**Background**

We build transfer and indexing units for a large car maker, which reopens our price every year. Each unit needs an AC servo motor with a holding brake and an absolute encoder. It must hold its load when power fails, and know its position at switch-on without a homing run. We need 20,000 a year.

**Goals**

- 1.5 kW at 2000 r/min, 3000 r/min at most, and 21.5 N m peak torque.
- Hold at least 8.5 N m with the power off.
- Report the angle to 20 bits or better, and count whole turns while the mains is off.
- Allow brake and encoder to be serviced without drawing the rotor.
- Cost no more than EUR 260 ex works, without cables, with room for yearly reductions.

**Constraints**

- Mounting: 130 mm square flange, pilot 110 h7 and 3 mm high, four M8 bolts on a 145 mm circle.
- Shaft end: 24 h6, 50 mm usable, tip 55 mm before the mounting face, key 8 mm wide and 36 mm long, M8 thread in its end.
- Shaft load: 980 N radial at the tip and 490 N thrust either way, together.
- Room: 200 mm behind the mounting face. Motors stand side by side at a pitch of 145 mm. Plugs may rise 205 mm above the shaft axis.
- Mass: 10.5 kg with plugs.
- Our amplifier gives three-phase 200 V, 11 A continuous and 35 A peak, with 5 V and a backup battery for the encoder. The brake supply gives 24 V and 1 A.
- The existing power cable ends in a four-contact MIL-DTL-5015 plug, shell size 18.
- Ambient air up to 40 °C, with coolant splash and no cooling air supplied. IP67, except at the shaft's passage, which our machine seals.

The designer's answer:

**What the brief asks of the motor**

- Rated torque is 1500 W / 209 rad/s = 7.16 N m. The peak is three times that.
- The bearing centres lie 8 and 92 mm behind the mounting face, and the radial load acts 55 mm before it. The front bearing carries 980 × 147 / 84 = 1,715 N and the rear one 735 N.
- The 145 mm pitch leaves no room for plugs at the sides, so all three connectors stand on top.

**Design decisions**

1. **Coils on single teeth, to save length.** A distributed winding needs about 25 mm of crossing wire at each end. Twelve tooth coils need 11.5 mm. The difference of 27 mm would take the motor from 181 to 208 mm, past the limit of 200. Ten poles on twelve teeth, with crowned magnets, also keep cogging low.

2. **A 48 mm stack round an 81 mm bore.** Rated torque asks for a shear stress of 7.16 / (2π × 0.0402² × 0.048) = 14.7 kPa in the air gap, which suits a motor without a fan. The magnets are 5.5 mm thick at the crown. Outside their 0.3 mm aramid band, 0.7 mm of air is left.

3. **Turns set by the amplifier.** Each coil has 57 turns, and two paths of two coils make a phase. This gives 0.78 N m an ampere, so 9.4 A makes 7.3 N m. At 3000 r/min the back-EMF is 0.78 × 314 / √3 = 141 V, which leaves voltage for the load. Peak torque needs an estimated 29 A, since the iron saturates.

4. **An aluminium housing, its middle extruded.** The aluminium weighs about 1.9 kg. Cast iron would add some 3.2 kg and break the mass limit. A die-cast frame would need draft in the stator bore and a costly die. The price aim favours a 6063 extrusion sawn to 66 mm, with the corner reliefs for the M8 bolts already in its section.

5. **The stator held by shrinkage alone.** The sheets are 0.2 mm larger than the frame's 119.5 mm bore. Between 20 and 110 °C aluminium outgrows steel by about 0.12 mm, so 0.08 mm of grip remains. That holds an estimated 150 N m against the peak of 21.5. Epoxy round the coils carries their heat to the iron.

6. **Fixed bearing in front, floating bearing behind.** The 6206 sits in the flange and takes thrust both ways, between a shoulder and a plate with four M4 screws. The 6204 slides in a steel liner against a wave washer, so the shaft can grow. At the step behind the 24 mm shaft end, bending is 980 × 50 / 1,357 = 36 MPa before notch effect. Even a notch factor of 3 makes only 108 MPa, and C45 bears about 250 in rotating bending.

7. **Brake behind the rear bearing.** Between flange and stator it would shed dust beside the winding, and setting its gap would mean drawing the rotor. Behind, it comes away with its cover and four long screws. Two short screws keep the bearing bracket in place meanwhile.

8. **Springs hold and current releases.** Each spring is 17.8 mm long free and 12.2 mm fitted, and gives 5.6 × 13.4 = 75 N. Six of them on two faces hold 450 × 0.35 × 0.0374 × 2 = 11.8 N m. The 29 ohm coil draws 24 / 29 = 0.83 A. Three spacers set the 0.2 mm gap, and each has three 0.1 mm shims, one of which comes out when the gap has worn to 0.3 mm.

9. **An encoder with its own bearings.** The optics read at a radius of 18 mm, where one step of 20 bits is 0.11 µm. A disc fixed to the motor shaft would misread by about 90 steps for each 0.01 mm that the shaft moves aside. So disc, reader and two 6802 bearings form one unit on the shaft's end. A thin steel tether stops its frame from turning but gives aside and along. The chip resolves 22 bits. A ring magnet is there for counting turns on the battery, but its two sensors and the counter aren't in the model yet.

10. **Keep the brake's field away from the turn counter.** The screw that holds the encoder hub is non-magnetic A4-70 stainless, so it doesn't lead stray flux from the shaft to the sensors.

11. **Sealing at the joints.** Five O-rings of 1.5 mm cord sit on the housing spigots. Flat gaskets lie under the power box and receptacles. Screws that enter the sealed room carry bonded seals. A lip seal keeps brake dust out of the encoder.

12. **Leads that unplug.** Three phase leads drop through a window in the bracket to a keyed socket on the connection ring, and the earth lead has its own screw. The brake coil, encoder board and LED have keyed plugs too. Straight cable plugs fit under the height limit.

**How the pieces are made**

- Flange: A356, gravity die cast, because its 12 mm plate freezes slowly and must be fed; then turned and drilled.
- Bracket, brake cover, power box, encoder base and encoder frame: A380, pressure die cast with drafted coring, machined at seats and joints.
- Frame: extruded, bored, faced and tapped. The spigot seats get their last cut with the stator in, so that they run true to its bore.
- Stator and rotor sheets: stamped from 0.5 mm electrical steel, 96 of each, welded into packs. Slot openings of about 3.5 mm at the bore let a needle wind the closed ring.
- End plates, bearing plate, armature, fixed plate, disc and tether: stamped; the disc's spline is broached.
- Brake hub and spacers: sintered, which makes teeth and bores without cutting and serves the price. Hub bore and spacer length are ground.
- Shaft, liner, magnet body and encoder hub: turned; the shaft and the encoder hub's journal are ground.
- Insulators, bobbin and encoder cap: moulded in PBT-GF30.
- Brake springs: coiled from 1.2 mm wire. Linings: hot pressed.
- Box gasket: die cut. Connection ring and encoder board: FR4 circuit boards.
- Bought: bearings, magnets, wire, seals, code disc, chips, connectors, screws.

**Assembly**

1. Stack and weld the stator, insulate and wind it, solder on the connection ring, and cast the resin.
2. Heat the frame to 180 °C, drop the stator onto its shoulder, and finish the spigot seats.
3. Press core and end plates on the shaft, bond and band the magnets, press on rear bearing and brake hub, and balance.
4. Clamp the front bearing in the flange, enter the rotor, and fit the circlip from the front.
5. Guide frame and stator over the rotor, since the magnets pull sideways. Screw up from the flange side.
6. Fit the bracket with liner and wave washer.
7. Build the brake with the disc centred on a mandrel, and screw it into its cover. Apply 24 V to free the disc, and slide the cover over the hub.
8. Plug in the phase leads, fasten the earth lead, and close the power box.
9. Fit the encoder base, then the encoder aligned on the bench. Drive the base's tether screws through holes in the board, store the zero, and close the cap.

For brake service, remove cap, encoder, base and cover. The zero must be stored again afterwards.

**Check against the brief**

- 1.5 kW at 2000 r/min, 3000 r/min and 21.5 N m: to be tested.
- Amplifier current: 9.4 A and 29 A estimated; to be tested. Encoder supply: not shown. Leads for 5 V and battery are drawn, but the board still needs its regulator and line driver, and we need the amplifier's protocol.
- Holding torque: met by calculation, 11.8 N m new and 11.6 N m at a 0.3 mm gap, with friction of 0.35, against 8.5 N m.
- Angle: 22 bits against 20, met for resolution; accuracy to be tested. Turn count: not shown until sensors and counter are on the board.
- Service without drawing the rotor: met, as both come off behind the bracket.
- Mounting and shaft interfaces: met, with 130 mm flange, pilot 110 h7 × 3, M8 holes on 145 mm, shaft 24 h6 × 50, key 8 × 36 and M8 thread. Power plug: shell 18 and four contacts match; the buyer must confirm insert 18-10.
- Shaft load: met for strength, at 108 of 250 MPa; for bearing life see below.
- Length: met, 181.2 of 200 mm with the label. Width: met, 130.2 of 145 mm. Plug height: met, 184 of 205 mm.
- Mass: met by calculation, about 9.5 of 10.5 kg with plugs.
- Brake current: met, 0.83 of 1 A.
- IP67, coolant splash and running at 40 °C: to be tested. The winding is estimated at 110 °C on a usual mounting plate.
- Price: not costed; this must be done against EUR 260 before release. The extruded frame and the sintered hub and spacers serve it.

Weak spots that stay open:

- With both shaft loads full and constant, the front bearing lasts only about (19.5 / 1.83)³ × 10⁶ / 120,000 = 10,000 h at 2000 r/min, and less when the thrust pulls outward and adds to the wave washer's 130 N. The buyer has yet to name duty and hours; more hours need a stronger bearing.
- The braked shaft has about 0.4° of backlash, and peak motor torque can drag through the brake. We must ask whether the units bear this play, and whether the amplifier waits for the brake to open.
- At 110 °C and 21.6 V the brake magnet stops lifting the springs at a gap of about 0.35 mm, so the shims need attention before then. A wear test must set the interval.
- The winding has no temperature sensor and relies on the amplifier's overload trip. Unless that proves to follow the winding's heat, a sensor must go in.

design.py (build123d, millimetres) builds the pieces and their assembly, and ends with product, the parts list, where each made piece names the folder of its shop programs. Its other words: bodies: what moves as one, the first standing still; joins: how the copies of a body hold; joints: a tree, each at 0 in the pose drawn; after: joints that move first; stops: copies that meet at the end of a range; springs: their two ends; cables: drawn only; order: each copy with the way it comes from, and how far; show: about six seconds of the product at work; stands: false if it is held, hung or bolted down; mounted: what a wall, door or bench holds; carries: the load of its use; yearly: how many are made in a year; spec: the ratings, loads, sizes and flows of such a product; drives: what moves each axis; tools: tool points with their payload. Part 1 of 3:

FILE: design.py
"""AC servo motor, 1.5 kW at 2000 r/min, with holding brake and absolute encoder.

Pieces are built along their own +Z, which points to the rear; +Y is up. A name that
ends in _S is a distance behind the mounting face, one in _H a height over the axis.
"""

import math
from functools import cache

from build123d import *


# ---------------------------------------------------------------- shop practice
STOCK, FLANGE_STOCK = 0.6, 1  # on cast faces that are machined; the flange comes from a gravity die
DRAFT, DEEP_DRAFT, CORE_DRAFT, POCKET_DRAFT, MOULD_DRAFT = 1, 2, 2.5, 4, 0.5
CAST_R, FLOOR_R = 0.8, 0.5  # inside corners of rooms and of narrow pockets
LEAD_IN = 0.5
EDGE_BREAK = 0.3  # at 45 degrees, on the open rims of cut faces; they are drawn square
PITCH = {2.5: 0.45, 3: 0.5, 4: 0.7, 5: 0.8, 8: 1.25}
CLEAR = {3: 3.4, 4: 4.5, 5: 5.5}
TAP_RUN_OUT = 2  # pitches of plain hole under a thread
DRILL_POINT = 140
M4_LEAD = 3.1  # cored before it is drilled and tapped
SPIGOT_L, SPIGOT_PLAY, BEARING_SPIGOT_PLAY = 4.5, 0.08, 0.02  # the two spigots that line up the bearings are j6 in H7, and are drawn home by their screws
CORD, GROOVE_AT, GROOVE_W, GROOVE_DEPTH = 1.5, 0.8, 2, 1.2  # O-rings, squeezed 20%

# ---------------------------------------------------------------- housing
SQUARE = 130
AXIS_Z = SQUARE / 2
FRAME_S, BRACKET_S, COVER_S, COVER_END_S, BASE_S, CAP_S, END_S = 12, 78, 106, 137.5, 143, 151, 181
FRAME_L, BRACKET_L, COVER_L = BRACKET_S - FRAME_S, COVER_S - BRACKET_S, COVER_END_S - COVER_S
CROWN_R, TOP_HALF, SHELF_H, RELIEF_R, EDGE_R = 400, 42, 40, 14, 1.5
TIE_R, TIE_ANGLE = 68, 29
TIE_ANGLES = [TIE_ANGLE + 90 * k for k in range(4)]
SHORT_ANGLES = [180 - TIE_ANGLE, 360 - TIE_ANGLE]
TIE_TAP = 13

# Flange: the standard 130 servo flange, with four holes for M8 on a circle of 145
CORNER_D, MOUNT_PCD, MOUNT_D = 165, 145, 9
PILOT_D, PILOT_L = 110, 3  # h7
MOUNT_ANGLES = range(45, 360, 90)
NOTCH_W, NOTCH_DEPTH = 12.5, 7  # the notches' floors stay as cast, deep enough to keep the screw heads under the mounting face
DISH_D, DISH_Z, MOUTH_D = 92, -2.5, 45
POCKET_IN, POCKET_OUT, POCKET_Z, POCKET_RIBS = 34.5, 44, 6.5, 4
RIM_W, PLATE_BOSS_R, HUB_BOSS_R = 2.5, 6.5, 4.3
FRONT_HUB_R, FLANGE_ROOM_R, FLANGE_FLOOR_Z = 37, 56.1, 9.5
CORING_IN, CORING_OUT, CORING_Z, CORING_RIBS, RIB_W = 47, 54, 3.5, 4, 3.5
PLATE_SCREW_R, PLATE_ANGLES, PLATE_SEAT_Z, PLATE_CBORE = 36.5, MOUNT_ANGLES, 3, 8
PLATE_D, PLATE_BORE, PLATE_T, PLATE_DRAW = 81, 54, 4, 0.15  # the bearing stands proud of its hub, so that the plate clamps it

# Frame
TOP_GROOVES, TOP_GROOVE_W, TOP_GROOVE_DEPTH = (13, 19.5, 26), 4, 2.5  # the underside has the same
SIDE_GROOVE_H, SIDE_GROOVE_W, SIDE_GROOVE_X, FRAME_EDGE_R = 25, 7, 61.5, 0.6
FRAME_BORE, STATOR_D, SEAT_D = 118, 119.5, 120  # the spigot seats at both ends are finished after the stator is shrunk in, on a mandrel in its bore

# Pockets in the joint faces that core the eight corners of bracket and cover
CORNER_WALL, CORNER_FROM, CORNER_NECK, CORNER_FLOOR, CORNER_R = 2, 15.5, 5, 4.5, 1.5
SPIGOT_RING_R, SEAT_RING_R = 61.2, 62  # their inner walls

# Bearing bracket
BRACKET_ROOM_R, WEB_Z, WEB_T, WEB_RIB_H, REAR_HUB_R, HUB_FROM, HUB_TO = 57.3, 17, 2.5, 6, 29, 6, 25.5
HUB_MOUTH_D = 38.5  # passes over the brake hub's teeth, and leaves the wave washer its seat
LINER_D, LINER_L, LINER_GRIP = 51, 17, 0.08  # shrunk in, tight to 180 C, and then finish-bored true to the spigot
BOX_PAD_H = 66
WINDOW_X, WINDOW_S, WINDOW_W, WINDOW_L = -18.7, 88.1, 17, 8
EARTH_X, EARTH_S, EARTH_TAP = -4, 96, 7.5
PAD_POCKETS = [(-27.5, -8, 19, 59, 2), (-0.5, 9, 14, 60, 4)]  # from x, to x, length, floor, corner radius
PAD_PIN, PAD_PIN_D = (-37.3, 51.6), 4.8

# Brake cover
COVER_FLOOR_T, COVER_ROOM_D, BRAKE_SEAT_L, COVER_MOUTH_D = 4, 119, 5, 22
SCREW_NOTCH_R, SCREW_NOTCH_L = 5.5, 7.5
BRAKE_PAD_X, BRAKE_PAD_H = 18, 70
BRAKE_WELL_D, BRAKE_WELL_H = 18.5, 43
BRAKE_SCREW_R, BRAKE_ANGLES = 53, (75, 165, 255, 345)
PAD_OCTAGON, BASE_OCTAGON, CAP_OCTAGON = (85, 100), (83, 99), (81, 97.5)  # across the flats: upright, diagonal
ENCODER_SEAT_D = 72
BASE_SCREW_R, BASE_ANGLES, BASE_TAP = 46, (40, 130, 220, 310), 6.5

# Encoder base and cap
BASE_T, CAP_L = CAP_S - BASE_S, END_S - CAP_S
BASE_ROOM_R, BASE_WEB_T, SEAL_HUB_R, BASE_MOUTH_D = 32.5, 3, 15.5, 18
TETHER_R, TETHER_ANGLES, TETHER_Z, TETHER_TAP, BOSS_D, SPOT_FACE_D = 26.5, (45, 225), 7.5, 5.5, 7, 9
CAP_D, CAP_FLANGE_T, CAP_WALL, CAP_EDGE_R, CAP_NOTCH_R, CAP_PLAY = 77, 4, 2.5, 2.5, 4.4, 0.3
CAP_SCREW_R, CAP_ANGLES = 42.7, (58, 148, 238, 328)
CAP_PAD_H, CAP_PAD_W, CAP_PAD_FLARE, CAP_PAD_R = 41, 24, 20, 1.5
PILOT_HOLE_D, PILOT_HOLE_L = 1.75, 5.2

# Power box, built upright about the receptacle's axis
POWER_X, POWER_S = -13, 86
TOWER, TOWER_H, STEP_H, FOOT_W, FOOT_T, FOOT_FROM_S, COVE_R, STEP_R = 35, 90, 79, 58, 3.8, 78.5, 3.5, 1
BOX_SCREW_X, BOX_SCREW_S, BOX_TAP = 25.5, (83, 102), 6.5
GASKET_T, GASKET_GAP, GASKET_NOTCH, HEEL_R = 1, 0.8, 3.5, 3.2  # the box stands on four heels, which set the gasket's squeeze and earth it
BOX_L = TOWER_H - BOX_PAD_H
BOX_BORE, BOX_FLOOR_Z, OPENING_W, OPENING_S, OPENING_Z, TOWER_TAP = 30, 4.5, 29, (83, 102), 9, 7.5

# ---------------------------------------------------------------- stator
STACK_S, SHEETS, SHEET_T = 23, 96, 0.5  # the die counts a stack to its length within one sheet; 2.5 are free behind it
STACK_L = SHEETS * SHEET_T
TEETH, TOOTH_ANGLE, STATOR_BORE = 12, 7.5, 81
STATOR_GRIP = 0.2  # the frame is shrunk on at 180 C, and at 110 C still holds 150 N m
TOOTH_ANGLES = [TOOTH_ANGLE + 360 / TEETH * k for k in range(TEETH)]
TOOTH_W, SHOE_W, SHOE_U, YOKE_U, WELD_GROOVE_R, CLOCK_NOTCH = 9, 17.6, 42.5, 53.2, 1.2, (3, 1.2)
PAPER_T, PAPER_CUFF, PAPER_GAP = 0.25, 2, 0.5  # the slot liners stand past both ends of the stack, beside the insulators
INS_WALL, INS_CAP, INS_HEAD, INS_CAP_R, INS_BACK_W, INS_FOOT_W = 1.1, 3.2, 11.5, 1.2, 16, 4
PEG_U, PEG_D, PEG_L, PEG_HOLE = 55.6, 2, 2, 2.1
COIL_GAP, COIL_BUILD, TAIL_U, TAIL_D, TAIL_L = 1, 7.5, (44.7, 50.8), 0.95, 14  # the winding needle passes between two coils
RESIN_BORE, RESIN_D = 83.6, 110.8
RING_S, RING_D, RING_BORE, BOARD_T, TAIL_HOLE, PIN_HOLE = STACK_S + STACK_L + INS_HEAD, 109, 85, 1.6, 1.3, 1.9
PHASE_SOCKET_H, PHASE_PITCH, PHASE_PIN_H = 37.5, 4.2, (42.5, 46.5, 42.5)
PHASE_PINS = [(WINDOW_X + PHASE_PITCH * (k - 1), h) for k, h in enumerate(PHASE_PIN_H)]
WINDOW_DEPTH = 19

# ---------------------------------------------------------------- rotor
# Shaft end: 24 h6 x 50, keyway DIN 6885 A 8 x 7 x 36, M8 x 20
TIP_S, END_D, END_L, END_TAP = -55, 24, 50, 20
KEY, KEY_S, KEY_DEPTH = (8, 7, 36), -32, 4
FRONT_BEARING, FRONT_BEARING_S = (30, 62, 16), 0
REAR_BEARING, REAR_BEARING_S = (20, 47, 14), 85
JOURNAL_GRIP, CORE_GRIP, HUB_GRIP, SLIP = 0.01, 0.08, 0.02, 0.02
COLLAR_D, CORE_D, NECK_D, NECK_S = 39, 36, 26, 77
HUB_S, HUB_L, HUB_D, HUB_KEY, HUB_KEY_DEPTH = 104, 11, 17, (5, 5, 10), 3
SEAL, SEAL_D_S, SEAL_S = (15, 24, 5), 121, 139
STUB_D, STUB_S, SHAFT_END_S, STUB_TAP = 10, 147, 154, 8
HUB_SHIM = (10.1, 16, 0.5)  # DIN 988, chosen so that the encoder's tether lies flat
FRONT_CLIP, HUB_CLIP = (28.6, 1.5, 3.5), (16.2, 1, 2.3)  # DIN 471: groove diameter, thickness, width
CLIP_PLAY = 0.1
# Ten poles on twelve teeth, and magnets that are crowned more steeply than the bore, keep cogging under 1% of the rated torque
POLES, CORE_FLAT, MAGNET_W, MAGNET_R, MAGNET_CROWN_R, BAND_T, NIB_H, NIB_PLAY = 10, 34, 19, 39.5, 20, 0.3, 1, 0.1
STACKING_R, STACKING_D, CORE_WELD_R = 26, 4, 0.7
END_PLATE_D, END_PLATE_T = 79, 2  # the rotor is balanced to G2.5 by drilling into both
WAVE_WASHER = (39, 46, 0.7)  # 130 N on the rear bearing
WAVE_GAP = BRACKET_S + HUB_FROM + LINER_L - REAR_BEARING_S - REAR_BEARING[2]

# ---------------------------------------------------------------- brake
BODY_D, BODY_BORE, BODY_L, BODY_PLAY = 118, 30, 16.5, 0.08
BODY_S = COVER_END_S - COVER_FLOOR_T - BODY_L
COIL_GROOVE, COIL_GROOVE_L, BODY_TAP = (56, 85), 12, 8.5  # at 110 C and 21.6 V the magnet pulls 600 N across a worn gap of 0.3, against 440 N of springs
CHANNEL_W, COIL_SOCKET_H, BRAKE_LEAD_HOLE, LEAD_HOLE_H, SLEEVE = 8, 42, 4, 27.5, (3, 3.8, 10)  # the coil's socket lies in a channel, under the cover's well
BOBBIN_D, BOBBIN_L, BOBBIN_WALL, BOBBIN_PLAY, POTTING_DIP = 84, 11, 1, 0.2, 0.4
AIR_GAP, ARMATURE_T, DISC_T, LINING_T, FIXED_T = 0.2, 4.8, 3, 1.5, 2.8
ARMATURE_S = BODY_S - AIR_GAP - ARMATURE_T
DISC_S = ARMATURE_S - LINING_T - DISC_T
SPACER_S = DISC_S - LINING_T
BRAKE_PLATE_D, ARMATURE_BORE, DISC_D, LINING_BORE = 108, 39, 88, 60
POST_CIRCLE_R, SPACER_ANGLES, SPACER_D, SPACER_BORE, SPACER_PLAY = 48.5, (0, 120, 240), 7.4, 4.3, 0.1
GAP_SHIM, GAP_SHIMS = (4.1, 8, 0.1), 3  # DIN 988; one comes off each spacer when the gap has worn to 0.3
SPACER_L = BODY_S - SPACER_S - GAP_SHIMS * GAP_SHIM[2]
SPRING_ANGLES = range(30, 360, 60)
SPRING_D, SPRING_WIRE, SPRING_COILS, SPRING_FREE, SPRING_POCKET_D, SPRING_POCKET_L = 8, 1.2, 5, 17.8, 8.5, 12
SPRING_L = SPRING_POCKET_L + AIR_GAP
SPLINES, SPLINE_ROOT_R, SPLINE_TIP_R, SPLINE_HALF, SPLINE_PLAY = 12, 15.5, 18.5, (2.8, 1.7), 0.04  # with the spacers' play, 0.4 degrees of backlash
SPLINE_LEAD_L, SPLINE_LAND, SPLINE_NOSE = 2.7, 0.2, (14.3, 16.3, (1.3, 0.3))  # the teeth run out to points, which find a disc that lies 1 mm aside

# ---------------------------------------------------------------- encoder
# It rides on the shaft's end with two bearings of its own, and a thin tether keeps its frame from turning,
# so that the motor's play and growth don't reach the optics, nor much of its heat. z = 0 is the front of hub and frame.
CODE_BEARING, CODE_BEARING_Z = (15, 24, 5), (1, 6)  # a matched pair with 30 N of preload; its rings slide on and are bonded while a fixture holds the pair together
CODE_SHOULDER_Z = CODE_BEARING_Z[1] + CODE_BEARING[2]
CODE_SHOULDER_D, CODE_FLANGE_D, CODE_FLANGE_Z, CODE_SEAT_Z, CODE_HUB_L, CODE_SCREW_Z, CODE_CBORE = 17.5, 24, 11.7, 13, 15.5, 11.5, 8.4
CODE_DISC_D, CODE_BORE, CODE_DISC_T, COUNT_MAGNET_D = 44, 14, 1, 20
CODE_PLAY = 0.3  # the disc is shifted on its pilot until its tracks run true within 0.003, and then bonded
TUBE_R, NECK_R, LIP_BORE, DECK_R, DECK_Z, DECK_T, GATE_FLAT_X = 14.7, 14.2, 21.5, 23, 6, 2.5, -22.5
POST_R, POST_D, POST_ANGLES, POST_TAP = 27, 7, (0, 110, 250), 7.5  # uneven, so that the board fits one way only
TETHER_D, TETHER_T, TETHER_LUG_R, TETHER_HOLE, LINK_W, LINK_REACH, LUG_ROOM, LINK_ROOT_R = 63, 0.3, 19, 3.2, 1, 15, 4.5, 0.3
TETHER_LUG_ANGLES = [angle + 90 for angle in TETHER_ANGLES]
OPTIC_X, LED_BOSS_D, LED_BOSS_Z, LED_D, LED_L, LED_LEAD_HOLE, LED_PITCH, LED_SOCKET_X = -18, 8, 12, 4.8, 5, 3.8, 2.54, -27
BOARD_S, BOARD_D, BOARD_BORE, ACCESS_HOLE = 165, 64, 10, 6.6
BOARD_HOLE = 3.7  # the board is shifted under its screws until the grating lies on the tracks, and then locked with lacquer
DETECTOR, GRATING = (8, 8, 3), (6, 6, 0.5)
SOCKET_Y, SOCKET_PITCH = -15, 1.25
SENSOR_R, SENSOR_ANGLES = 8.5, (0, 90)

# ---------------------------------------------------------------- connectors
# Keyed sockets of the inner leads, each with its plug: width, thickness and length. Board and LED have JST GH
SOCKETS = {"Board": ((10.75, 4.25, 4.05), (8.75, 3, 5.7)), "LED": ((5.75, 4.25, 4.05), (3.75, 3, 5.7)),
           "Phase": ((16, 8, 11), (13, 5, 21)), "Brake coil": ((CHANNEL_W - 2 * SLIP, 5, 6), (5, 3, 10))}
SOCKET_FLOOR, PLUG_KEY = 1, 0.8
# Power receptacle: MIL-DTL-5015 shell 18, thread 1 1/8-18 UNEF, holes 27 square
POWER_THREAD, POWER_PITCH, POWER_HOLES, POWER_FLANGE_T, POWER_TOP_H = 28.6, 1.41, 27, 3, 112.5
POWER_BACK_D, POWER_BACK_L, PIN_R, CUP_D, CUP_L = 25, 6, 6, 3.2, 4
SEAL_SHEET_T, SEAL_SHEET_GAP = 0.6, 0.5  # gaskets under the receptacles
POWER_FLANGE_H = TOWER_H + SEAL_SHEET_GAP
PLUG_H, CLAMP_H, CLAMP_EAR_X, CLAMP_EAR_R, CLAMP_T, CLAMP_TURN, BUSH_D, BUSH_TOP_H = 99, 163.5, 13, 6, 9, 10, 17, 184
SADDLE_SEAM, SADDLE_LUG_T = 0.5, 3
PLUG_OUTLINE = [(15, 99), (15.5, 100), (15.5, 105), (14.8, 105.5), (16, 107), (16, 111), (15.4, 111.5), (16.3, 112.5), (16.3, 118), (17, 119), (17, 121),
                (15.8, 121.5), (15.8, 140), (13.8, 143), (12.5, 143.5), (12.5, 144.5), (13.7, 145), (13.7, 156.5), (13, 157.5)]
CLAMP_FLUTES, FLUTE_H, FLUTE_W, FLUTE_L, FLUTE_R, SET_SCREW_H, SET_SCREW_R, SET_SCREW_TURN = 8, 150.5, 8.5, 9.5, 12.4, 128, 16, -42
BRAKE_X, BRAKE_PLUG_S, ENCODER_PLUG_S = 29.5, 122, 168.5
SMALL_FLANGE, SMALL_FLANGE_T, SMALL_HOLES, SMALL_THREAD, SMALL_PITCH, SMALL_L = 23, 1.5, 17, 15, 0.75, 9.5
SMALL_BACK_D, SMALL_BACK_L, SMALL_BORE, SMALL_INSERT_D, SMALL_INSERT_L, SMALL_TAP = 13, 5, 14, 10, 8, 5
SMALL_OUTLINE = [(8.6, 3), (9.3, 4), (9.3, 15), (10.2, 15.5), (10.2, 20), (9.2, 21), (7.5, 21), (7.5, 22.5), (8.5, 23), (8.5, 36)]
SMALL_FLATS, GLAND_Z, GLAND_D, GLAND_L, GLAND_FLATS, COLLET_D = 15, 36, 22, 16, 19, 12
PLUG_TURN = -42
POWER_CABLE, BRAKE_CABLE, ENCODER_CABLE = 9, 5.5, 7
LABEL_T, SIDE_LABEL, SIDE_LABEL_S, SIDE_LABEL_H, CAP_LABEL = 0.15, (26, 28), 29, -3, (21, 17)

# Screws with captive washers: head, key, washer diameter and thickness
SEMS = {3: (5.5, 2.5, 6.2, 0.7), 4: (7, 3, 7.6, 0.9), 5: (8.5, 4, 9.2, 1.2)}
SCREWS = {"Flange": (5, 16), "Bracket": (5, 40), "Cover": (5, 70), "Spacer": (4, 20), "Base": (4, 14), "Hub": (4, 12), "Box": (4, 10), "Earth": (4, 8),
          "Power receptacle": (3, 10)}  # thread, and length
SEALING_SCREWS, BONDED_SEAL = {"Brake": (5, 12), "Plate": (4, 18)}, {4: (7, 1), 5: (9, 1)}  # where a hole leads into the sealed room
CAP_WASHER, BOX_WASHER = (7, 0.5), 7.8  # the box screws have square washers


# ================================================================ sketches and helpers
def on(z):
    return Plane.XY.offset(z)


def polar(r, angle):
    return r * math.cos(math.radians(angle)), r * math.sin(math.radians(angle))


def circle_of(r, angles, z=0, flip=False):
    """Places on a circle, each with its X pointing outward."""
    return [Rot(0, 0, a) * Pos(r, 0, z) * Rot(180 * flip, 0, 0) for a in angles]


def top_face(x, h, z):
    """A place on an upper face, with its Z pointing up."""
    return Location((x, h, z), (-90, 0, 0))


def lean(depth, angle=CORE_DRAFT):
    return depth * math.tan(math.radians(angle))


def outline(points, plane=Plane.XY):
    """A polygon; a third number rounds its corner."""
    with BuildSketch(plane) as sk:
        with BuildLine():
            Polyline(*[p[:2] for p in points], close=True)
        make_face()
        for x, y, radius in [p for p in points if len(p) > 2]:
            fillet(sk.vertices().sort_by_distance((x, y, 0))[0], radius)
    return sk.sketch


def half_section(points):
    return outline(points, Plane.XZ)


def ring_section(bore, outside, z0, z1):
    return half_section([(bore / 2, z0), (outside / 2, z0), (outside / 2, z1), (bore / 2, z1)])


def skim(contour, z_free):
    """What the lathe takes off between a contour and the free side."""
    return half_section([*contour, (contour[-1][0], z_free), (contour[0][0], z_free)])


def spigot_contour(d, z, way, rim):
    """A joint face from the rim inward, then its spigot with the lead-in."""
    r, tip = d / 2, z + way * SPIGOT_L
    return [(rim, z), (r, z), (r, tip - way * LEAD_IN), (r - 2 * LEAD_IN, tip + way * LEAD_IN)]


def o_ring_groove(seat, z, way):
    """Root diameter and the two flanks."""
    return (seat - 2 * GROOVE_DEPTH, *sorted((z + way * GROOVE_AT, z + way * (GROOVE_AT + GROOVE_W))))


def groove_section(groove):
    root, z0, z1 = groove
    return ring_section(root, root + 4 * GROOVE_DEPTH, z0, z1)


def cast_spigot(d, z, way, stock=STOCK):
    """The boss from which a spigot is turned."""
    r, tip = d / 2 + stock, z + way * SPIGOT_L
    return half_section([(0, z), (r + lean(SPIGOT_L), z), (r, tip), (0, tip)])


def cast_room(r_in, r_out, mouth, floor, radius=1.5, draft=CORE_DRAFT):
    """A cored room that narrows from its mouth to its floor; r_in 0 has no hub."""
    step = lean(abs(floor - mouth), draft)
    inner = [(r_in, mouth), (r_in + step, floor, radius)] if r_in else [(0, mouth), (0, floor)]
    return half_section([*inner, (r_out - step, floor, radius), (r_out, mouth)])


def cored_hole(d, depth, draft=CORE_DRAFT):
    """What a core pin leaves, along -Z."""
    with BuildPart() as hole:
        revolve(half_section([(0, 0), (d / 2, 0), (d / 2 - lean(depth, draft), -depth), (0, -depth)]), Axis.Z)
    return hole.part


def cored_pockets(faces, depth, draft=POCKET_DRAFT):
    """Drafted pockets along the normals of their mouths, rounded at the floor."""
    with BuildPart() as pockets:
        for face in faces:
            floor = Face(face.outer_wire().offset_2d(-lean(depth, draft)))
            loft([face, Pos(face.normal_at() * depth) * floor], ruled=True)
        fillet(pockets.edges().group_by(Axis((0, 0, 0), face.normal_at()))[-1], FLOOR_R)
    return pockets.part


@cache
def tapped_hole(d, depth):
    """A blind thread along -Z with its tap drill and point."""
    core, end = (d - PITCH[d]) / 2, -depth - TAP_RUN_OUT * PITCH[d]
    with BuildPart() as hole:
        revolve(half_section([(0, 0), (d / 2, 0), (d / 2, -depth), (core, -depth), (core, end), (0, end - lean(core, 90 - DRILL_POINT / 2))]), Axis.Z)
    return hole.part


def body_section(z=0, pad=None, inset=0):
    """Flat top and bottom, crowned sides, corners relieved for the mounting bolts. pad: x from, x to, height."""
    half, crown, relief = SQUARE / 2 - inset, CROWN_R - inset, SQUARE / 2
    corner = half - crown + math.sqrt(crown**2 - half**2)
    with BuildSketch(on(z)) as sk:
        with BuildLine():
            for side in (1, -1):
                ThreePointArc((side * corner, -half), (side * half, 0), (side * corner, half))
                Line((-corner, side * half), (corner, side * half))
        make_face()
        with GridLocations(2 * TOP_HALF + relief, 2 * SHELF_H + relief, 2, 2):
            RectangleRounded(relief + 2 * inset, relief + 2 * inset, RELIEF_R + inset, mode=Mode.SUBTRACT)
        outside = [(x * (SQUARE / 2), y * SHELF_H) for x in (-1, 1) for y in (-1, 1)] + [(x * TOP_HALF, y * half) for x in (-1, 1) for y in (-1, 1)]
        if pad:
            with Locations((pad[0] + inset, half - 1)):
                Rectangle(pad[1] - pad[0] - 2 * inset, pad[2] - inset - half + 1, align=(Align.MIN, Align.MIN))
            outside = [(x, pad[2] if y > SHELF_H and x in pad else y) for x, y in outside]
        fillet([sk.vertices().sort_by_distance((x, y, 0))[0] for x, y in outside], EDGE_R - inset if inset < CORNER_WALL else 2)
    return sk.sketch


def new_corners(sketch, old):
    """The corners that cuts have added to a sketch."""
    return [corner for corner in sketch.vertices() if min(corner.distance_to(vertex) for vertex in old) > 0.001]


def corner_mouths(plane, inset, start=CORNER_FROM, ring=SPIGOT_RING_R):
    """The mouths of the eight corner pockets, counted from +X toward +Y."""
    with BuildSketch() as sk:
        add(body_section(inset=inset))
        rounded = sk.vertices()
        Circle(ring, mode=Mode.SUBTRACT)
        neck = CORNER_NECK + 2 * (inset + ring - SPIGOT_RING_R)
        for turn in range(0, 180, 45):
            Rectangle(2 * (neck if turn % 90 else start), 2 * SQUARE, rotation=turn, mode=Mode.SUBTRACT)
        fillet(new_corners(sk, rounded), CORNER_R)
    faces = sorted(sk.faces(), key=lambda face: math.atan2(face.center().Y, face.center().X) % math.tau)
    return [Pos(plane.origin) * (face if face.normal_at().dot(plane.z_dir) > 0 else -face) for face in faces]


def drafted_body(pad, z_to):
    """The two end sections of a cast body piece."""
    return [body_section(-STOCK, pad), body_section(z_to, pad, lean(z_to + STOCK, DRAFT))]


def octagon(size, z):
    with BuildSketch(on(z)) as sk:
        Rectangle(size[0], size[0])
        Rectangle(size[1], size[1], rotation=45, mode=Mode.INTERSECT)
        fillet(sk.vertices(), 3)
    return sk.sketch


def frame_section():
    with BuildSketch() as sk:
        add(body_section())
        for x in TOP_GROOVES:
            with GridLocations(2 * x, SQUARE, 2, 2):
                RectangleRounded(TOP_GROOVE_W, 2 * TOP_GROOVE_DEPTH, FRAME_EDGE_R, mode=Mode.SUBTRACT)
        with GridLocations(SQUARE, 2 * SIDE_GROOVE_H, 2, 2):
            RectangleRounded(SQUARE - 2 * SIDE_GROOVE_X, SIDE_GROOVE_W, FRAME_EDGE_R, mode=Mode.SUBTRACT)
        Circle(FRAME_BORE / 2 - STOCK, mode=Mode.SUBTRACT)
    return sk.sketch


def spline_outline(play=0, teeth=(SPLINE_ROOT_R, SPLINE_TIP_R, SPLINE_HALF)):
    """Straight-flanked teeth of the brake hub; with play, the hole in the disc."""
    root, tip = [(r + 3 * play, half) for r, half in zip(teeth[:2], teeth[2])]
    tooth = (root[0], -root[1]), (tip[0], -tip[1]), tip, root
    return [tuple(Vector(point).rotate(Axis.Z, 360 / SPLINES * k))[:2] for k in range(SPLINES) for point in tooth]


# ================================================================ housing
FLANGE_RIM, BODY_RIM, OCTAGON_RIM = 84, 82, 53  # radii that clear the corners
FRONT_SHOULDER = FRONT_BEARING_S + FRONT_BEARING[2]
FLANGE_FRONT = [(FLANGE_RIM, 0), (PILOT_D / 2, 0), (PILOT_D / 2, LEAD_IN - PILOT_L), (PILOT_D / 2 - LEAD_IN, -PILOT_L), (DISH_D / 2 - 1, -PILOT_L)]
FLANGE_REAR = spigot_contour(FRAME_BORE - BEARING_SPIGOT_PLAY, FRAME_S, 1, FLANGE_RIM)
HUB_FACE_S = FRONT_SHOULDER - PLATE_DRAW
FLANGE_BORE = [(PLATE_D / 2 + 1, HUB_FACE_S), (FRONT_BEARING[1] / 2 + LEAD_IN, HUB_FACE_S), (FRONT_BEARING[1] / 2, HUB_FACE_S - LEAD_IN),
               (FRONT_BEARING[1] / 2, FRONT_BEARING_S), (MOUTH_D / 2 - 1, FRONT_BEARING_S)]
FLANGE_GROOVE = o_ring_groove(FRAME_BORE, FRAME_S, 1)


def ribbed_ring(inner, outer, ribs, start=0):
    with BuildSketch() as sk:
        Circle(outer)
        Circle(inner, mode=Mode.SUBTRACT)
        with PolarLocations(inner, ribs, start):
            Rectangle(inner, RIB_W, mode=Mode.SUBTRACT)
    return sk.sketch


@cache
def flange_casting():
    with BuildPart() as flange:
        with BuildSketch(on(FRAME_S + FLANGE_STOCK)) as plate:
            Rectangle(SQUARE, SQUARE)
            Circle(CORNER_D / 2, mode=Mode.INTERSECT)
            fillet(plate.vertices(), 2)
        extrude(amount=-FRAME_S - 2 * FLANGE_STOCK, taper=DRAFT)
        revolve(half_section([(0, 0), (PILOT_D / 2 + FLANGE_STOCK + lean(PILOT_L), 0), (PILOT_D / 2 + FLANGE_STOCK, -PILOT_L - FLANGE_STOCK), (0, -PILOT_L - FLANGE_STOCK)]), Axis.Z)
        revolve(cast_spigot(FRAME_BORE, FRAME_S, 1, FLANGE_STOCK), Axis.Z)
        revolve(ring_section(0, 2 * FRONT_HUB_R + 4, FRAME_S, FRONT_SHOULDER + FLANGE_STOCK), Axis.Z)
        # Room for the coil ends, the bearing seat, and the dish inside the pilot
        revolve(cast_room(FRONT_HUB_R, FLANGE_ROOM_R, FRONT_SHOULDER + FLANGE_STOCK, FLANGE_FLOOR_Z, 1), Axis.Z, mode=Mode.SUBTRACT)
        with BuildSketch(on(FLANGE_FLOOR_Z)):
            with Locations(*circle_of(PLATE_SCREW_R, PLATE_ANGLES)):
                Circle(HUB_BOSS_R)
        extrude(amount=FRONT_SHOULDER + FLANGE_STOCK - FLANGE_FLOOR_Z, taper=CORE_DRAFT)
        revolve(cast_room(0, FRONT_BEARING[1] / 2 - FLANGE_STOCK, FRONT_SHOULDER + FLANGE_STOCK, FRONT_BEARING_S + FLANGE_STOCK, 1), Axis.Z, mode=Mode.SUBTRACT)
        revolve(cast_room(0, DISH_D / 2, -PILOT_L - FLANGE_STOCK, DISH_Z, 0.8), Axis.Z, mode=Mode.SUBTRACT)
        with BuildSketch(on(DISH_Z)):
            Circle(MOUTH_D / 2)
        extrude(amount=FRONT_BEARING_S + FLANGE_STOCK - DISH_Z, taper=2 * CORE_DRAFT, mode=Mode.SUBTRACT)
        # Pockets between ribs, in the dish and behind it; the mounting face is plain
        with BuildSketch(on(DISH_Z), mode=Mode.PRIVATE) as inner:
            add(ribbed_ring(POCKET_IN, POCKET_OUT, POCKET_RIBS))
            with Locations(*circle_of(PLATE_SCREW_R + RIB_W / 2, PLATE_ANGLES)):
                Rectangle(4 * PLATE_BOSS_R, 2 * PLATE_BOSS_R, mode=Mode.SUBTRACT)
            fillet(inner.vertices(), 2)
        add(cored_pockets(inner.sketch.faces(), POCKET_Z - DISH_Z), mode=Mode.SUBTRACT)
        with BuildSketch(on(FLANGE_FLOOR_Z), mode=Mode.PRIVATE) as behind:
            add(ribbed_ring(CORING_IN, CORING_OUT, CORING_RIBS, MOUNT_ANGLES[0]))
            fillet(behind.vertices(), 2)
        add(cored_pockets([-face for face in behind.sketch.faces()], FLANGE_FLOOR_Z - CORING_Z), mode=Mode.SUBTRACT)
        # Notches for the heads of the frame screws
        with BuildSketch(on(-FLANGE_STOCK)):
            with PolarLocations(0, 4):
                with Locations(Vector(polar(TIE_R, TIE_ANGLE)) + Vector(NOTCH_W / 2, 0)):
                    SlotCenterToCenter(NOTCH_W, NOTCH_W)
        extrude(amount=NOTCH_DEPTH + FLANGE_STOCK, taper=POCKET_DRAFT, mode=Mode.SUBTRACT)
    return flange.part


def make_flange():
    with BuildPart() as flange:
        add(flange_casting())
        revolve(skim(FLANGE_FRONT, -10), Axis.Z, mode=Mode.SUBTRACT)
        revolve(skim(FLANGE_REAR, 30), Axis.Z, mode=Mode.SUBTRACT)
        revolve(skim(FLANGE_BORE, 30), Axis.Z, mode=Mode.SUBTRACT)
        revolve(groove_section(FLANGE_GROOVE), Axis.Z, mode=Mode.SUBTRACT)
        with Locations(*circle_of(MOUNT_PCD / 2, MOUNT_ANGLES)):
            Hole(MOUNT_D / 2)
        with Locations(*circle_of(TIE_R, TIE_ANGLES)):
            Hole(CLEAR[5] / 2)
        with Locations(*circle_of(PLATE_SCREW_R, PLATE_ANGLES, DISH_Z, flip=True)):
            CounterBoreHole(CLEAR[4] / 2, PLATE_CBORE / 2, PLATE_SEAT_Z - DISH_Z)
    return flange.part


SHOULDER_Z, EXTRUDED_R = STACK_S - FRAME_S, FRAME_BORE / 2 - STOCK
FRAME_REAR = [(SEAT_D / 2 + LEAD_IN, FRAME_L), (SEAT_D / 2, FRAME_L - LEAD_IN), (SEAT_D / 2, FRAME_L - SPIGOT_L - LEAD_IN), (STATOR_D / 2, FRAME_L - SPIGOT_L - 3 * LEAD_IN),
              (STATOR_D / 2, SHOULDER_Z), (EXTRUDED_R - LEAD_IN, SHOULDER_Z)]
FRAME_FRONT = [(FRAME_BORE / 2 + LEAD_IN, 0), (FRAME_BORE / 2, LEAD_IN), (FRAME_BORE / 2, SHOULDER_Z + 1), (EXTRUDED_R - LEAD_IN, SHOULDER_Z + 1)]


def make_frame():
    with BuildPart() as frame:
        extrude(frame_section(), amount=FRAME_L, dir=(0, 0, 1))
        revolve(skim(FRAME_REAR, FRAME_L + 1), Axis.Z, mode=Mode.SUBTRACT)
        revolve(skim(FRAME_FRONT, -1), Axis.Z, mode=Mode.SUBTRACT)
        with Locations(*circle_of(TIE_R, TIE_ANGLES, flip=True), *circle_of(TIE_R, TIE_ANGLES + SHORT_ANGLES, FRAME_L)):
            add(tapped_hole(5, TIE_TAP), mode=Mode.SUBTRACT)
    return frame.part


LINER_SEAT_Z = HUB_FROM + LINER_L
BRACKET_FRONT = spigot_contour(SEAT_D - BEARING_SPIGOT_PLAY, 0, -1, BODY_RIM)
BRACKET_REAR = spigot_contour(SEAT_D - SPIGOT_PLAY, BRACKET_L, 1, BODY_RIM)
BRACKET_BORE = [(REAR_HUB_R + 1.5, HUB_FROM), (LINER_D / 2 + LEAD_IN, HUB_FROM), (LINER_D / 2, HUB_FROM + LEAD_IN), (LINER_D / 2, LINER_SEAT_Z), (HUB_MOUTH_D / 2 - 1, LINER_SEAT_Z)]
BRACKET_GROOVES = o_ring_groove(SEAT_D, 0, -1), o_ring_groove(SEAT_D, BRACKET_L, 1)
BOX_PAD_X = (-TOP_HALF, POWER_X + FOOT_W / 2)
BOX_SCREWS = [(POWER_X + side * BOX_SCREW_X, s) for side in (-1, 1) for s in BOX_SCREW_S]


def pad_cores():
    """What the side core forms under the power box: two pockets and the leads of four threads"""
    top = BOX_PAD_H + 2 * STOCK
    with BuildPart() as cores:
        for x0, x1, length, floor, radius in PAD_POCKETS:
            with BuildSketch(Plane(top_face((x0 + x1) / 2, top, sum(BOX_SCREW_S) / 2 - BRACKET_S))):
                RectangleRounded(x1 - x0, length, radius)
            extrude(amount=floor - top, taper=POCKET_DRAFT)
        with Locations(*[top_face(x, top, s - BRACKET_S) for x, s in BOX_SCREWS]):
            add(cored_hole(M4_LEAD, BOX_TAP + 2 * STOCK, POCKET_DRAFT))
    return cores.part


@cache
def bracket_casting():
    with BuildPart() as bracket:
        loft(drafted_body((*BOX_PAD_X, BOX_PAD_H + 2 * STOCK), BRACKET_L + STOCK), ruled=True)
        revolve(cast_spigot(SEAT_D, 0, -1), Axis.Z)
        revolve(cast_spigot(SEAT_D, BRACKET_L, 1), Axis.Z)
        # A ribbed web with the bearing hub between the rooms for the coil ends and the brake
        revolve(cast_room(REAR_HUB_R, BRACKET_ROOM_R, -SPIGOT_L, WEB_Z, CAST_R, DEEP_DRAFT + 0.1), Axis.Z, mode=Mode.SUBTRACT)
        revolve(cast_room(REAR_HUB_R, BRACKET_ROOM_R, BRACKET_L + SPIGOT_L, WEB_Z + WEB_T, CAST_R), Axis.Z, mode=Mode.SUBTRACT)
        with BuildSketch(on(WEB_Z + WEB_T / 2)):
            with PolarLocations((REAR_HUB_R + SEAT_D / 2 - 2) / 2, 4, 45):
                Rectangle(SEAT_D / 2 - REAR_HUB_R + 2, RIB_W)
        extrude(amount=-WEB_RIB_H - WEB_T / 2, taper=POCKET_DRAFT)
        revolve(ring_section(0, 2 * REAR_HUB_R + 4, -SPIGOT_L, HUB_FROM - STOCK), Axis.Z, mode=Mode.SUBTRACT)
        revolve(ring_section(0, 2 * REAR_HUB_R + 4, HUB_TO, BRACKET_L + SPIGOT_L), Axis.Z, mode=Mode.SUBTRACT)
        revolve(cast_room(0, LINER_D / 2 - STOCK / 2, HUB_FROM - STOCK, LINER_SEAT_Z - STOCK, 1), Axis.Z, mode=Mode.SUBTRACT)
        with BuildSketch(on(LINER_SEAT_Z - STOCK)):
            Circle(HUB_MOUTH_D / 2)
        extrude(amount=HUB_TO - LINER_SEAT_Z + STOCK, taper=2 * CORE_DRAFT, mode=Mode.SUBTRACT)
        # The corners are cored from the rear, those under the short screws from the front, that under the box by pins
        rear, depth = on(BRACKET_L + STOCK).reverse(), BRACKET_L + STOCK - CORNER_FLOOR
        wall = CORNER_WALL + lean(BRACKET_L, DRAFT) / 2
        mouths = [corner_mouths(rear, wall)[k] for k in (0, 4, 5, 6)] + [corner_mouths(rear, wall, BOX_PAD_X[1] + 1.5)[1]]
        add(cored_pockets(mouths, depth, DEEP_DRAFT), mode=Mode.SUBTRACT)
        add(cored_pockets(corner_mouths(on(-STOCK), CORNER_WALL + 1, CORNER_FROM + 3)[3::4], depth, DEEP_DRAFT), mode=Mode.SUBTRACT)
        for place in (PAD_PIN, polar(TIE_R, TIE_ANGLES[1])):
            with Locations(Pos(*place, BRACKET_L + STOCK), Pos(*place, -STOCK) * Rot(180, 0, 0)):
                add(cored_hole(PAD_PIN_D, (BRACKET_L - WEB_T) / 2 + STOCK, 2.7), mode=Mode.SUBTRACT)
        add(pad_cores(), mode=Mode.SUBTRACT)
    return bracket.part


def make_bracket():
    with BuildPart() as bracket:
        add(bracket_casting())
        revolve(skim(BRACKET_FRONT, -10), Axis.Z, mode=Mode.SUBTRACT)
        revolve(skim(BRACKET_REAR, 40), Axis.Z, mode=Mode.SUBTRACT)
        revolve(skim(BRACKET_BORE, 0), Axis.Z, mode=Mode.SUBTRACT)
        for groove in BRACKET_GROOVES:
            revolve(groove_section(groove), Axis.Z, mode=Mode.SUBTRACT)
        with Locations(*circle_of(TIE_R, TIE_ANGLES + SHORT_ANGLES)):
            Hole(CLEAR[5] / 2)
        # Seat of the power box, with the window for the phase plug and the earth thread
        with Locations((0, BOX_PAD_H, 0)):
            Box(SQUARE, 5, SQUARE, align=(Align.CENTER, Align.MIN, Align.CENTER), mode=Mode.SUBTRACT)
        with BuildSketch(Plane(top_face(WINDOW_X, BOX_PAD_H, WINDOW_S - BRACKET_S))):
            SlotOverall(WINDOW_W, WINDOW_L)
        extrude(amount=-WINDOW_DEPTH, mode=Mode.SUBTRACT)
        with Locations(*[top_face(x, BOX_PAD_H, s - BRACKET_S) for x, s in BOX_SCREWS]):
            add(tapped_hole(4, BOX_TAP), mode=Mode.SUBTRACT)
        with Locations(top_face(EARTH_X, BOX_PAD_H, EARTH_S - BRACKET_S)):
            add(tapped_hole(4, EARTH_TAP), mode=Mode.SUBTRACT)
    return bracket.part


LINER_BORE = REAR_BEARING[1] + SLIP
LINER_OUTSIDE = [((LINER_D + LINER_GRIP) / 2, 0), ((LINER_D + LINER_GRIP) / 2, LINER_L - LEAD_IN), (LINER_D / 2 - LEAD_IN, LINER_L)]
LINER_INSIDE = [(LINER_BORE / 2, LINER_L), (LINER_BORE / 2, LEAD_IN), (LINER_BORE / 2 + LEAD_IN, 0)]


def make_bearing_liner():
    with BuildPart() as liner:
        revolve(half_section(LINER_OUTSIDE + LINER_INSIDE), Axis.Z)
    return liner.part


COVER_FLOOR_Z, PAD_Z = COVER_L - COVER_FLOOR_T, BASE_S - COVER_S
COVER_INSIDE = [(BODY_RIM, 0), (SEAT_D / 2 + LEAD_IN, 0), (SEAT_D / 2, LEAD_IN), (SEAT_D / 2, SPIGOT_L + 1), (COVER_ROOM_D / 2, SPIGOT_L + 2.5),
                (COVER_ROOM_D / 2, COVER_FLOOR_Z - BRAKE_SEAT_L - 1), (BODY_D / 2, COVER_FLOOR_Z - BRAKE_SEAT_L), (BODY_D / 2, COVER_FLOOR_Z), (COVER_MOUTH_D / 2 - 1, COVER_FLOOR_Z)]
COVER_REAR = [(OCTAGON_RIM, PAD_Z), (ENCODER_SEAT_D / 2 + LEAD_IN, PAD_Z), (ENCODER_SEAT_D / 2, PAD_Z - LEAD_IN), (ENCODER_SEAT_D / 2, COVER_L + 0.5), (ENCODER_SEAT_D / 2 - 2, COVER_L + 0.5)]


def brake_well():
    """What the side core forms under the brake receptacle."""
    top = BRAKE_PAD_H + 2 * STOCK
    with BuildPart() as well:
        with Locations(top_face(BRAKE_X, top, BRAKE_PLUG_S - COVER_S)):
            add(cored_hole(BRAKE_WELL_D, top - BRAKE_WELL_H, DEEP_DRAFT))
    return well.part


@cache
def cover_casting():
    with BuildPart() as cover:
        loft(drafted_body((BRAKE_PAD_X, TOP_HALF, BRAKE_PAD_H + 2 * STOCK), COVER_L), ruled=True)
        fillet(cover.edges().group_by(Axis.Z)[-1], 0.8)
        # Eight-sided seat of the encoder
        extrude(octagon(PAD_OCTAGON, COVER_L), amount=PAD_Z + STOCK - COVER_L, taper=CORE_DRAFT)
        fillet([e for e in cover.edges().filter_by_position(Axis.Z, COVER_L - 0.01, COVER_L + 0.01) if (e @ 0.5).length < math.hypot(OCTAGON_RIM, COVER_L)], 1)
        revolve(cast_room(0, ENCODER_SEAT_D / 2 - STOCK, PAD_Z + STOCK, COVER_L, 0.8), Axis.Z, mode=Mode.SUBTRACT)
        # Room for the brake
        revolve(cover_room(), Axis.Z, mode=Mode.SUBTRACT)
        with BuildSketch(on(COVER_FLOOR_Z - STOCK)):
            Circle(COVER_MOUTH_D / 2)
        extrude(amount=COVER_FLOOR_T + STOCK, taper=2 * CORE_DRAFT, mode=Mode.SUBTRACT)
        # The seat is cored from inside between its four threads
        with BuildSketch(on(COVER_FLOOR_Z - STOCK), mode=Mode.PRIVATE) as under:
            add(octagon([size - 2 * RIM_W for size in PAD_OCTAGON], 0))
            rounded = under.vertices()
            Circle(ENCODER_SEAT_D / 2 + 1, mode=Mode.SUBTRACT)
            with Locations(*circle_of(BASE_SCREW_R, BASE_ANGLES)):
                Rectangle(8 * RIM_W, 3 * RIM_W, mode=Mode.SUBTRACT)
            fillet(new_corners(under, rounded), 1.2)
        add(cored_pockets(under.sketch.faces(), RIM_W, 6), mode=Mode.SUBTRACT)
        with Locations(*circle_of(BASE_SCREW_R, BASE_ANGLES, PAD_Z + STOCK)):
            add(cored_hole(M4_LEAD, BASE_TAP + STOCK, POCKET_DRAFT), mode=Mode.SUBTRACT)
        # Notches over the heads of the two short screws
        extrude(screw_notches(), amount=SCREW_NOTCH_L + STOCK, taper=POCKET_DRAFT, mode=Mode.SUBTRACT)
        # The corners are cored from the joint face; that under the receptacle ends before its well
        mouths = corner_mouths(on(-STOCK), CORNER_WALL, CORNER_FROM + 3, SEAT_RING_R)
        add(cored_pockets([mouths.pop(1)], CORNER_FLOOR + STOCK, 5), mode=Mode.SUBTRACT)
        add(cored_pockets(mouths, COVER_L + STOCK - CORNER_FLOOR, DEEP_DRAFT), mode=Mode.SUBTRACT)
        add(brake_well(), mode=Mode.SUBTRACT)
    return cover.part


def cover_room():
    return cast_room(0, SEAT_D / 2 - STOCK, -STOCK, COVER_FLOOR_Z - STOCK, CAST_R, DEEP_DRAFT)


def screw_notches():
    x, y = polar(TIE_R, SHORT_ANGLES[0])
    with BuildSketch(on(-STOCK)) as sk:
        with PolarLocations(0, 2):
            with Locations((x + SCREW_NOTCH_R, y - SCREW_NOTCH_R)):
                RectangleRounded(3 * SCREW_NOTCH_R, 4 * SCREW_NOTCH_R, SCREW_NOTCH_R, align=(Align.MAX, Align.MIN))
    return sk.sketch


def small_holes(x, h, s, s0):
    return [top_face(x + i * SMALL_HOLES / 2, h, s - s0 + j * SMALL_HOLES / 2) for i in (-1, 1) for j in (-1, 1)]


def make_brake_cover():
    with BuildPart() as cover:
        add(cover_casting())
        revolve(skim(COVER_INSIDE, -10), Axis.Z, mode=Mode.SUBTRACT)
        revolve(skim(COVER_REAR, 50), Axis.Z, mode=Mode.SUBTRACT)
        with Locations(*circle_of(TIE_R, TIE_ANGLES), *circle_of(BRAKE_SCREW_R, BRAKE_ANGLES)):
            Hole(CLEAR[5] / 2)
        with Locations(*circle_of(BASE_SCREW_R, BASE_ANGLES, PAD_Z)):
            add(tapped_hole(4, BASE_TAP), mode=Mode.SUBTRACT)
        # Seat of the brake receptacle
        with Locations((0, BRAKE_PAD_H, 0)):
            Box(SQUARE, 5, SQUARE, align=(Align.CENTER, Align.MIN, Align.CENTER), mode=Mode.SUBTRACT)
        with Locations(*small_holes(BRAKE_X, BRAKE_PAD_H, BRAKE_PLUG_S, COVER_S)):
            add(tapped_hole(2.5, SMALL_TAP), mode=Mode.SUBTRACT)
    return cover.part


FOOT_Y = (POWER_S - COVER_S, POWER_S - FOOT_FROM_S)
FOOT_HOLES = [(x - POWER_X, POWER_S - s) for x, s in BOX_SCREWS]


def foot_outline(z, width=FOOT_W):
    with BuildSketch(on(z)) as sk:
        with Locations((0, sum(FOOT_Y) / 2)):
            RectangleRounded(width, FOOT_Y[1] - FOOT_Y[0], 2)
    return sk.sketch


def opening_outline(z):
    with BuildSketch(on(z)) as sk:
        with Locations((0, POWER_S - sum(OPENING_S) / 2)):
            RectangleRounded(OPENING_W, OPENING_S[1] - OPENING_S[0], 2)
    return sk.sketch

@cache
def box_casting():
    base = TOWER + 2 * lean(BOX_L, DRAFT)
    with BuildPart() as box:
        # Foot, coved up to the tower on both sides
        extrude(foot_outline(-STOCK), amount=STOCK + FOOT_T + COVE_R, taper=DRAFT)
        with BuildSketch(Plane.XZ):
            with Locations(*[(side * (TOWER / 2 + FOOT_T * 4), FOOT_T * 5) for side in (-1, 1)]):
                RectangleRounded(FOOT_T * 8, FOOT_T * 8, COVE_R)
        extrude(amount=TOWER, both=True, mode=Mode.SUBTRACT)
        # Tower, and the step at its back
        with BuildSketch(on(-STOCK)):
            RectangleRounded(base, base, 2)
        extrude(amount=BOX_L + 2 * STOCK, taper=DRAFT)
        with BuildPart() as step:
            extrude(foot_outline(-STOCK, base), amount=STEP_H - BOX_PAD_H + STOCK, taper=DRAFT)
            fillet(step.edges().group_by(Axis.Z)[-1], STEP_R)
        # Lead room, cored from above and from below
        revolve(cast_room(0, BOX_BORE / 2, BOX_L + STOCK, BOX_FLOOR_Z), Axis.Z, mode=Mode.SUBTRACT)
        extrude(opening_outline(-STOCK), amount=OPENING_Z + STOCK, taper=POCKET_DRAFT, mode=Mode.SUBTRACT)
    return box.part


def foot_corners(radius):
    """The four corners of the foot, each rounded about its screw."""
    with BuildSketch() as sk:
        for x, y in FOOT_HOLES:
            with Locations((x + math.copysign(radius, x), y + math.copysign(radius, y))):
                RectangleRounded(4 * radius, 4 * radius, radius)
    return sk.sketch


def make_power_box():
    with BuildPart() as box:
        add(box_casting())
        split(bisect_by=Plane.XY, keep=Keep.TOP)
        with BuildSketch():
            Rectangle(2 * FOOT_W, 2 * FOOT_W)
            add(foot_corners(HEEL_R), mode=Mode.SUBTRACT)
        extrude(amount=GASKET_GAP, mode=Mode.SUBTRACT)
        split(bisect_by=on(BOX_L), keep=Keep.BOTTOM)
        with Locations(*FOOT_HOLES):
            Hole(CLEAR[4] / 2)
        with Locations((0, 0, BOX_L)), GridLocations(POWER_HOLES, POWER_HOLES, 2, 2):
            add(tapped_hole(3, TOWER_TAP), mode=Mode.SUBTRACT)
    return box.part


def make_box_gasket():
    with BuildPart() as gasket:
        with BuildSketch():
            add(foot_outline(0, FOOT_W - 1))
            add(opening_outline(0), mode=Mode.SUBTRACT)
            add(foot_corners(GASKET_NOTCH), mode=Mode.SUBTRACT)
        extrude(amount=GASKET_T)
    return gasket.part


SEAL_Z = SEAL_S - BASE_S
BASE_FRONT = spigot_contour(ENCODER_SEAT_D - SPIGOT_PLAY, 0, -1, OCTAGON_RIM)
BASE_REAR = spigot_contour(ENCODER_SEAT_D - CAP_PLAY - SPIGOT_PLAY, BASE_T, 1, OCTAGON_RIM)
BASE_BORE = [(SEAL[1] / 2 + 2 * LEAD_IN, SEAL_Z - LEAD_IN), (SEAL[1] / 2, SEAL_Z + LEAD_IN), (SEAL[1] / 2, SEAL_Z + SEAL[2]), (BASE_MOUTH_D / 2 - 0.5, SEAL_Z + SEAL[2])]
BASE_GROOVES = o_ring_groove(ENCODER_SEAT_D, 0, -1), o_ring_groove(ENCODER_SEAT_D, BASE_T, 1)


@cache
def base_casting():
    with BuildPart() as base:
        extrude(octagon(BASE_OCTAGON, -STOCK), amount=BASE_T + 2 * STOCK, taper=2 * DRAFT)
        revolve(cast_spigot(ENCODER_SEAT_D, 0, -1), Axis.Z)
        revolve(cast_spigot(ENCODER_SEAT_D, BASE_T, 1), Axis.Z)
        # A web with the seal hub in front, and two bosses for the encoder's tether behind
        revolve(cast_room(SEAL_HUB_R, BASE_ROOM_R, -SPIGOT_L, -STOCK, 1), Axis.Z, mode=Mode.SUBTRACT)
        revolve(cast_room(0, BASE_ROOM_R, BASE_T + SPIGOT_L, BASE_WEB_T, 1), Axis.Z, mode=Mode.SUBTRACT)
        revolve(ring_section(0, 2 * SEAL_HUB_R + 2, -SPIGOT_L, SEAL_Z), Axis.Z, mode=Mode.SUBTRACT)
        revolve(cast_room(0, SEAL[1] / 2 - STOCK, SEAL_Z, SEAL_Z + SEAL[2] - STOCK, 0.8), Axis.Z, mode=Mode.SUBTRACT)
        with BuildSketch(on(SEAL_Z + SEAL[2] - STOCK)):
            Circle(BASE_MOUTH_D / 2)
        extrude(amount=BASE_WEB_T, taper=2 * CORE_DRAFT, mode=Mode.SUBTRACT)
        with BuildSketch(on(BASE_WEB_T)):
            with Locations(*circle_of(TETHER_R, TETHER_ANGLES)):
                Circle(BOSS_D / 2 + lean(TETHER_Z - BASE_WEB_T))
        extrude(amount=TETHER_Z + STOCK - BASE_WEB_T, taper=CORE_DRAFT)
    return base.part


def make_encoder_base():
    with BuildPart() as base:
        add(base_casting())
        revolve(skim(BASE_FRONT, -10), Axis.Z, mode=Mode.SUBTRACT)
        revolve(skim(BASE_REAR, 30), Axis.Z, mode=Mode.SUBTRACT)
        revolve(skim(BASE_BORE, -10), Axis.Z, mode=Mode.SUBTRACT)
        for groove in BASE_GROOVES:
            revolve(groove_section(groove), Axis.Z, mode=Mode.SUBTRACT)
        with Locations(*circle_of(BASE_SCREW_R, BASE_ANGLES)):
            Hole(CLEAR[4] / 2)
        with Locations(*circle_of(CAP_SCREW_R, CAP_ANGLES)):
            Hole(3 / 2)
        with Locations(*circle_of(TETHER_R, TETHER_ANGLES, TETHER_Z + STOCK)):
            Hole(SPOT_FACE_D / 2, STOCK)
        with Locations(*circle_of(TETHER_R, TETHER_ANGLES, TETHER_Z)):
            add(tapped_hole(3, TETHER_TAP), mode=Mode.SUBTRACT)
    return base.part


def cap_holes():
    """The receptacle's hole and the four pilots for its screws, which a side core forms."""
    with BuildPart() as holes:
        with Locations(top_face(0, CAP_PAD_H, ENCODER_PLUG_S - CAP_S)):
            Cone(SMALL_BORE / 2 - lean(8, DRAFT), SMALL_BORE / 2, 8, align=(Align.CENTER, Align.CENTER, Align.MAX))
        with Locations(*small_holes(0, CAP_PAD_H, ENCODER_PLUG_S, CAP_S)):
            Cone(PILOT_HOLE_D / 2 - lean(PILOT_HOLE_L, MOULD_DRAFT), PILOT_HOLE_D / 2, PILOT_HOLE_L, align=(Align.CENTER, Align.CENTER, Align.MAX))
    return holes.part


def cap_room():
    inside, roof = ENCODER_SEAT_D / 2, CAP_L - CAP_WALL
    return half_section([(0, 0), (inside + LEAD_IN, 0), (inside, LEAD_IN), (inside - lean(roof, MOULD_DRAFT + 0.25), roof, 1), (0, roof)])


def cap_seat(depth):
    half = CAP_PAD_W / 2 + lean(depth, CAP_PAD_FLARE)
    narrow = half - lean(CAP_L, DRAFT)
    return outline([(-half, 0), (half, 0), (narrow, CAP_L, CAP_PAD_R), (-narrow, CAP_L, CAP_PAD_R)], Plane.XZ.offset(depth - CAP_PAD_H))


def make_encoder_cap():
    with BuildPart() as cap:
        extrude(octagon(CAP_OCTAGON, 0), amount=CAP_FLANGE_T, taper=2 * DRAFT)
        fillet(cap.edges().group_by(Axis.Z)[-1], 0.6)
        # Notches round the heads of the base screws
        with BuildSketch(on(CAP_FLANGE_T)):
            with Locations(*circle_of(BASE_SCREW_R + CAP_NOTCH_R, BASE_ANGLES)):
                SlotCenterToCenter(2 * CAP_NOTCH_R, 2 * CAP_NOTCH_R)
        extrude(amount=-CAP_FLANGE_T, taper=2 * DRAFT, mode=Mode.SUBTRACT)
        foot = [(0, 0), (CAP_D / 2 + 1, 0), (CAP_D / 2 + 1, CAP_FLANGE_T), (CAP_D / 2 - lean(CAP_FLANGE_T, DRAFT), CAP_FLANGE_T, 0.7)]
        revolve(half_section([*foot, (CAP_D / 2 - lean(CAP_L, DRAFT), CAP_L, CAP_EDGE_R), (0, CAP_L)]), Axis.Z)
        # Seat of the receptacle, flared toward its root
        loft([cap_seat(depth) for depth in (0, CAP_PAD_W / 2)], ruled=True)
        revolve(cap_room(), Axis.Z, mode=Mode.SUBTRACT)
        with Locations(*circle_of(CAP_SCREW_R, CAP_ANGLES)):
            Cone(CLEAR[3] / 2, CLEAR[3] / 2 - lean(CAP_FLANGE_T, DRAFT), CAP_FLANGE_T, align=(Align.CENTER, Align.CENTER, Align.MIN), mode=Mode.SUBTRACT)
        add(cap_holes(), mode=Mode.SUBTRACT)
    return cap.part


def make_bearing_plate():
    with BuildPart() as plate:
        revolve(ring_section(PLATE_BORE, PLATE_D, 0, PLATE_T), Axis.Z)
        with Locations(*circle_of(PLATE_SCREW_R, PLATE_ANGLES)):
            Hole(4 / 2)
    return plate.part


# ================================================================ stator
def slot_half(u, gap=0):
    """Half the width of one tooth's sector at a distance u from the axis."""
    return lean(u, 180 / TEETH) - gap


def make_stator_lamination():
    tooth = [(SHOE_U - 6, -SHOE_W / 2), (SHOE_U, -SHOE_W / 2), (SHOE_U, -TOOTH_W / 2), (YOKE_U, -TOOTH_W / 2)]
    with BuildPart() as sheet:
        with BuildSketch():
            Circle((STATOR_D + STATOR_GRIP) / 2)
            RegularPolygon(YOKE_U, TEETH, major_radius=False, rotation=180 / TEETH, mode=Mode.SUBTRACT)
            with PolarLocations(0, TEETH):
                add(outline(tooth + [(u, -v) for u, v in reversed(tooth)]))
            Circle(STATOR_BORE / 2, mode=Mode.SUBTRACT)
            # Grooves for the seams that weld the stack
            with PolarLocations(STATOR_D / 2, TEETH // 2):
                Circle(WELD_GROOVE_R, mode=Mode.SUBTRACT)
            # Holes for the insulators' pegs, and the notch by which the stack is clocked as it goes into the frame
            with PolarLocations(PEG_U, TEETH):
                Circle(PEG_HOLE / 2, mode=Mode.SUBTRACT)
            with Locations((0, STATOR_D / 2)):
                RectangleRounded(CLOCK_NOTCH[0], 2 * CLOCK_NOTCH[1], FLOOR_R, mode=Mode.SUBTRACT)
        extrude(amount=SHEET_T)
    return sheet.part


COIL_HALF, COIL_IN_U, COIL_OUT_U = TOOTH_W / 2 + PAPER_T, SHOE_U + PAPER_T, YOKE_U - PAPER_T
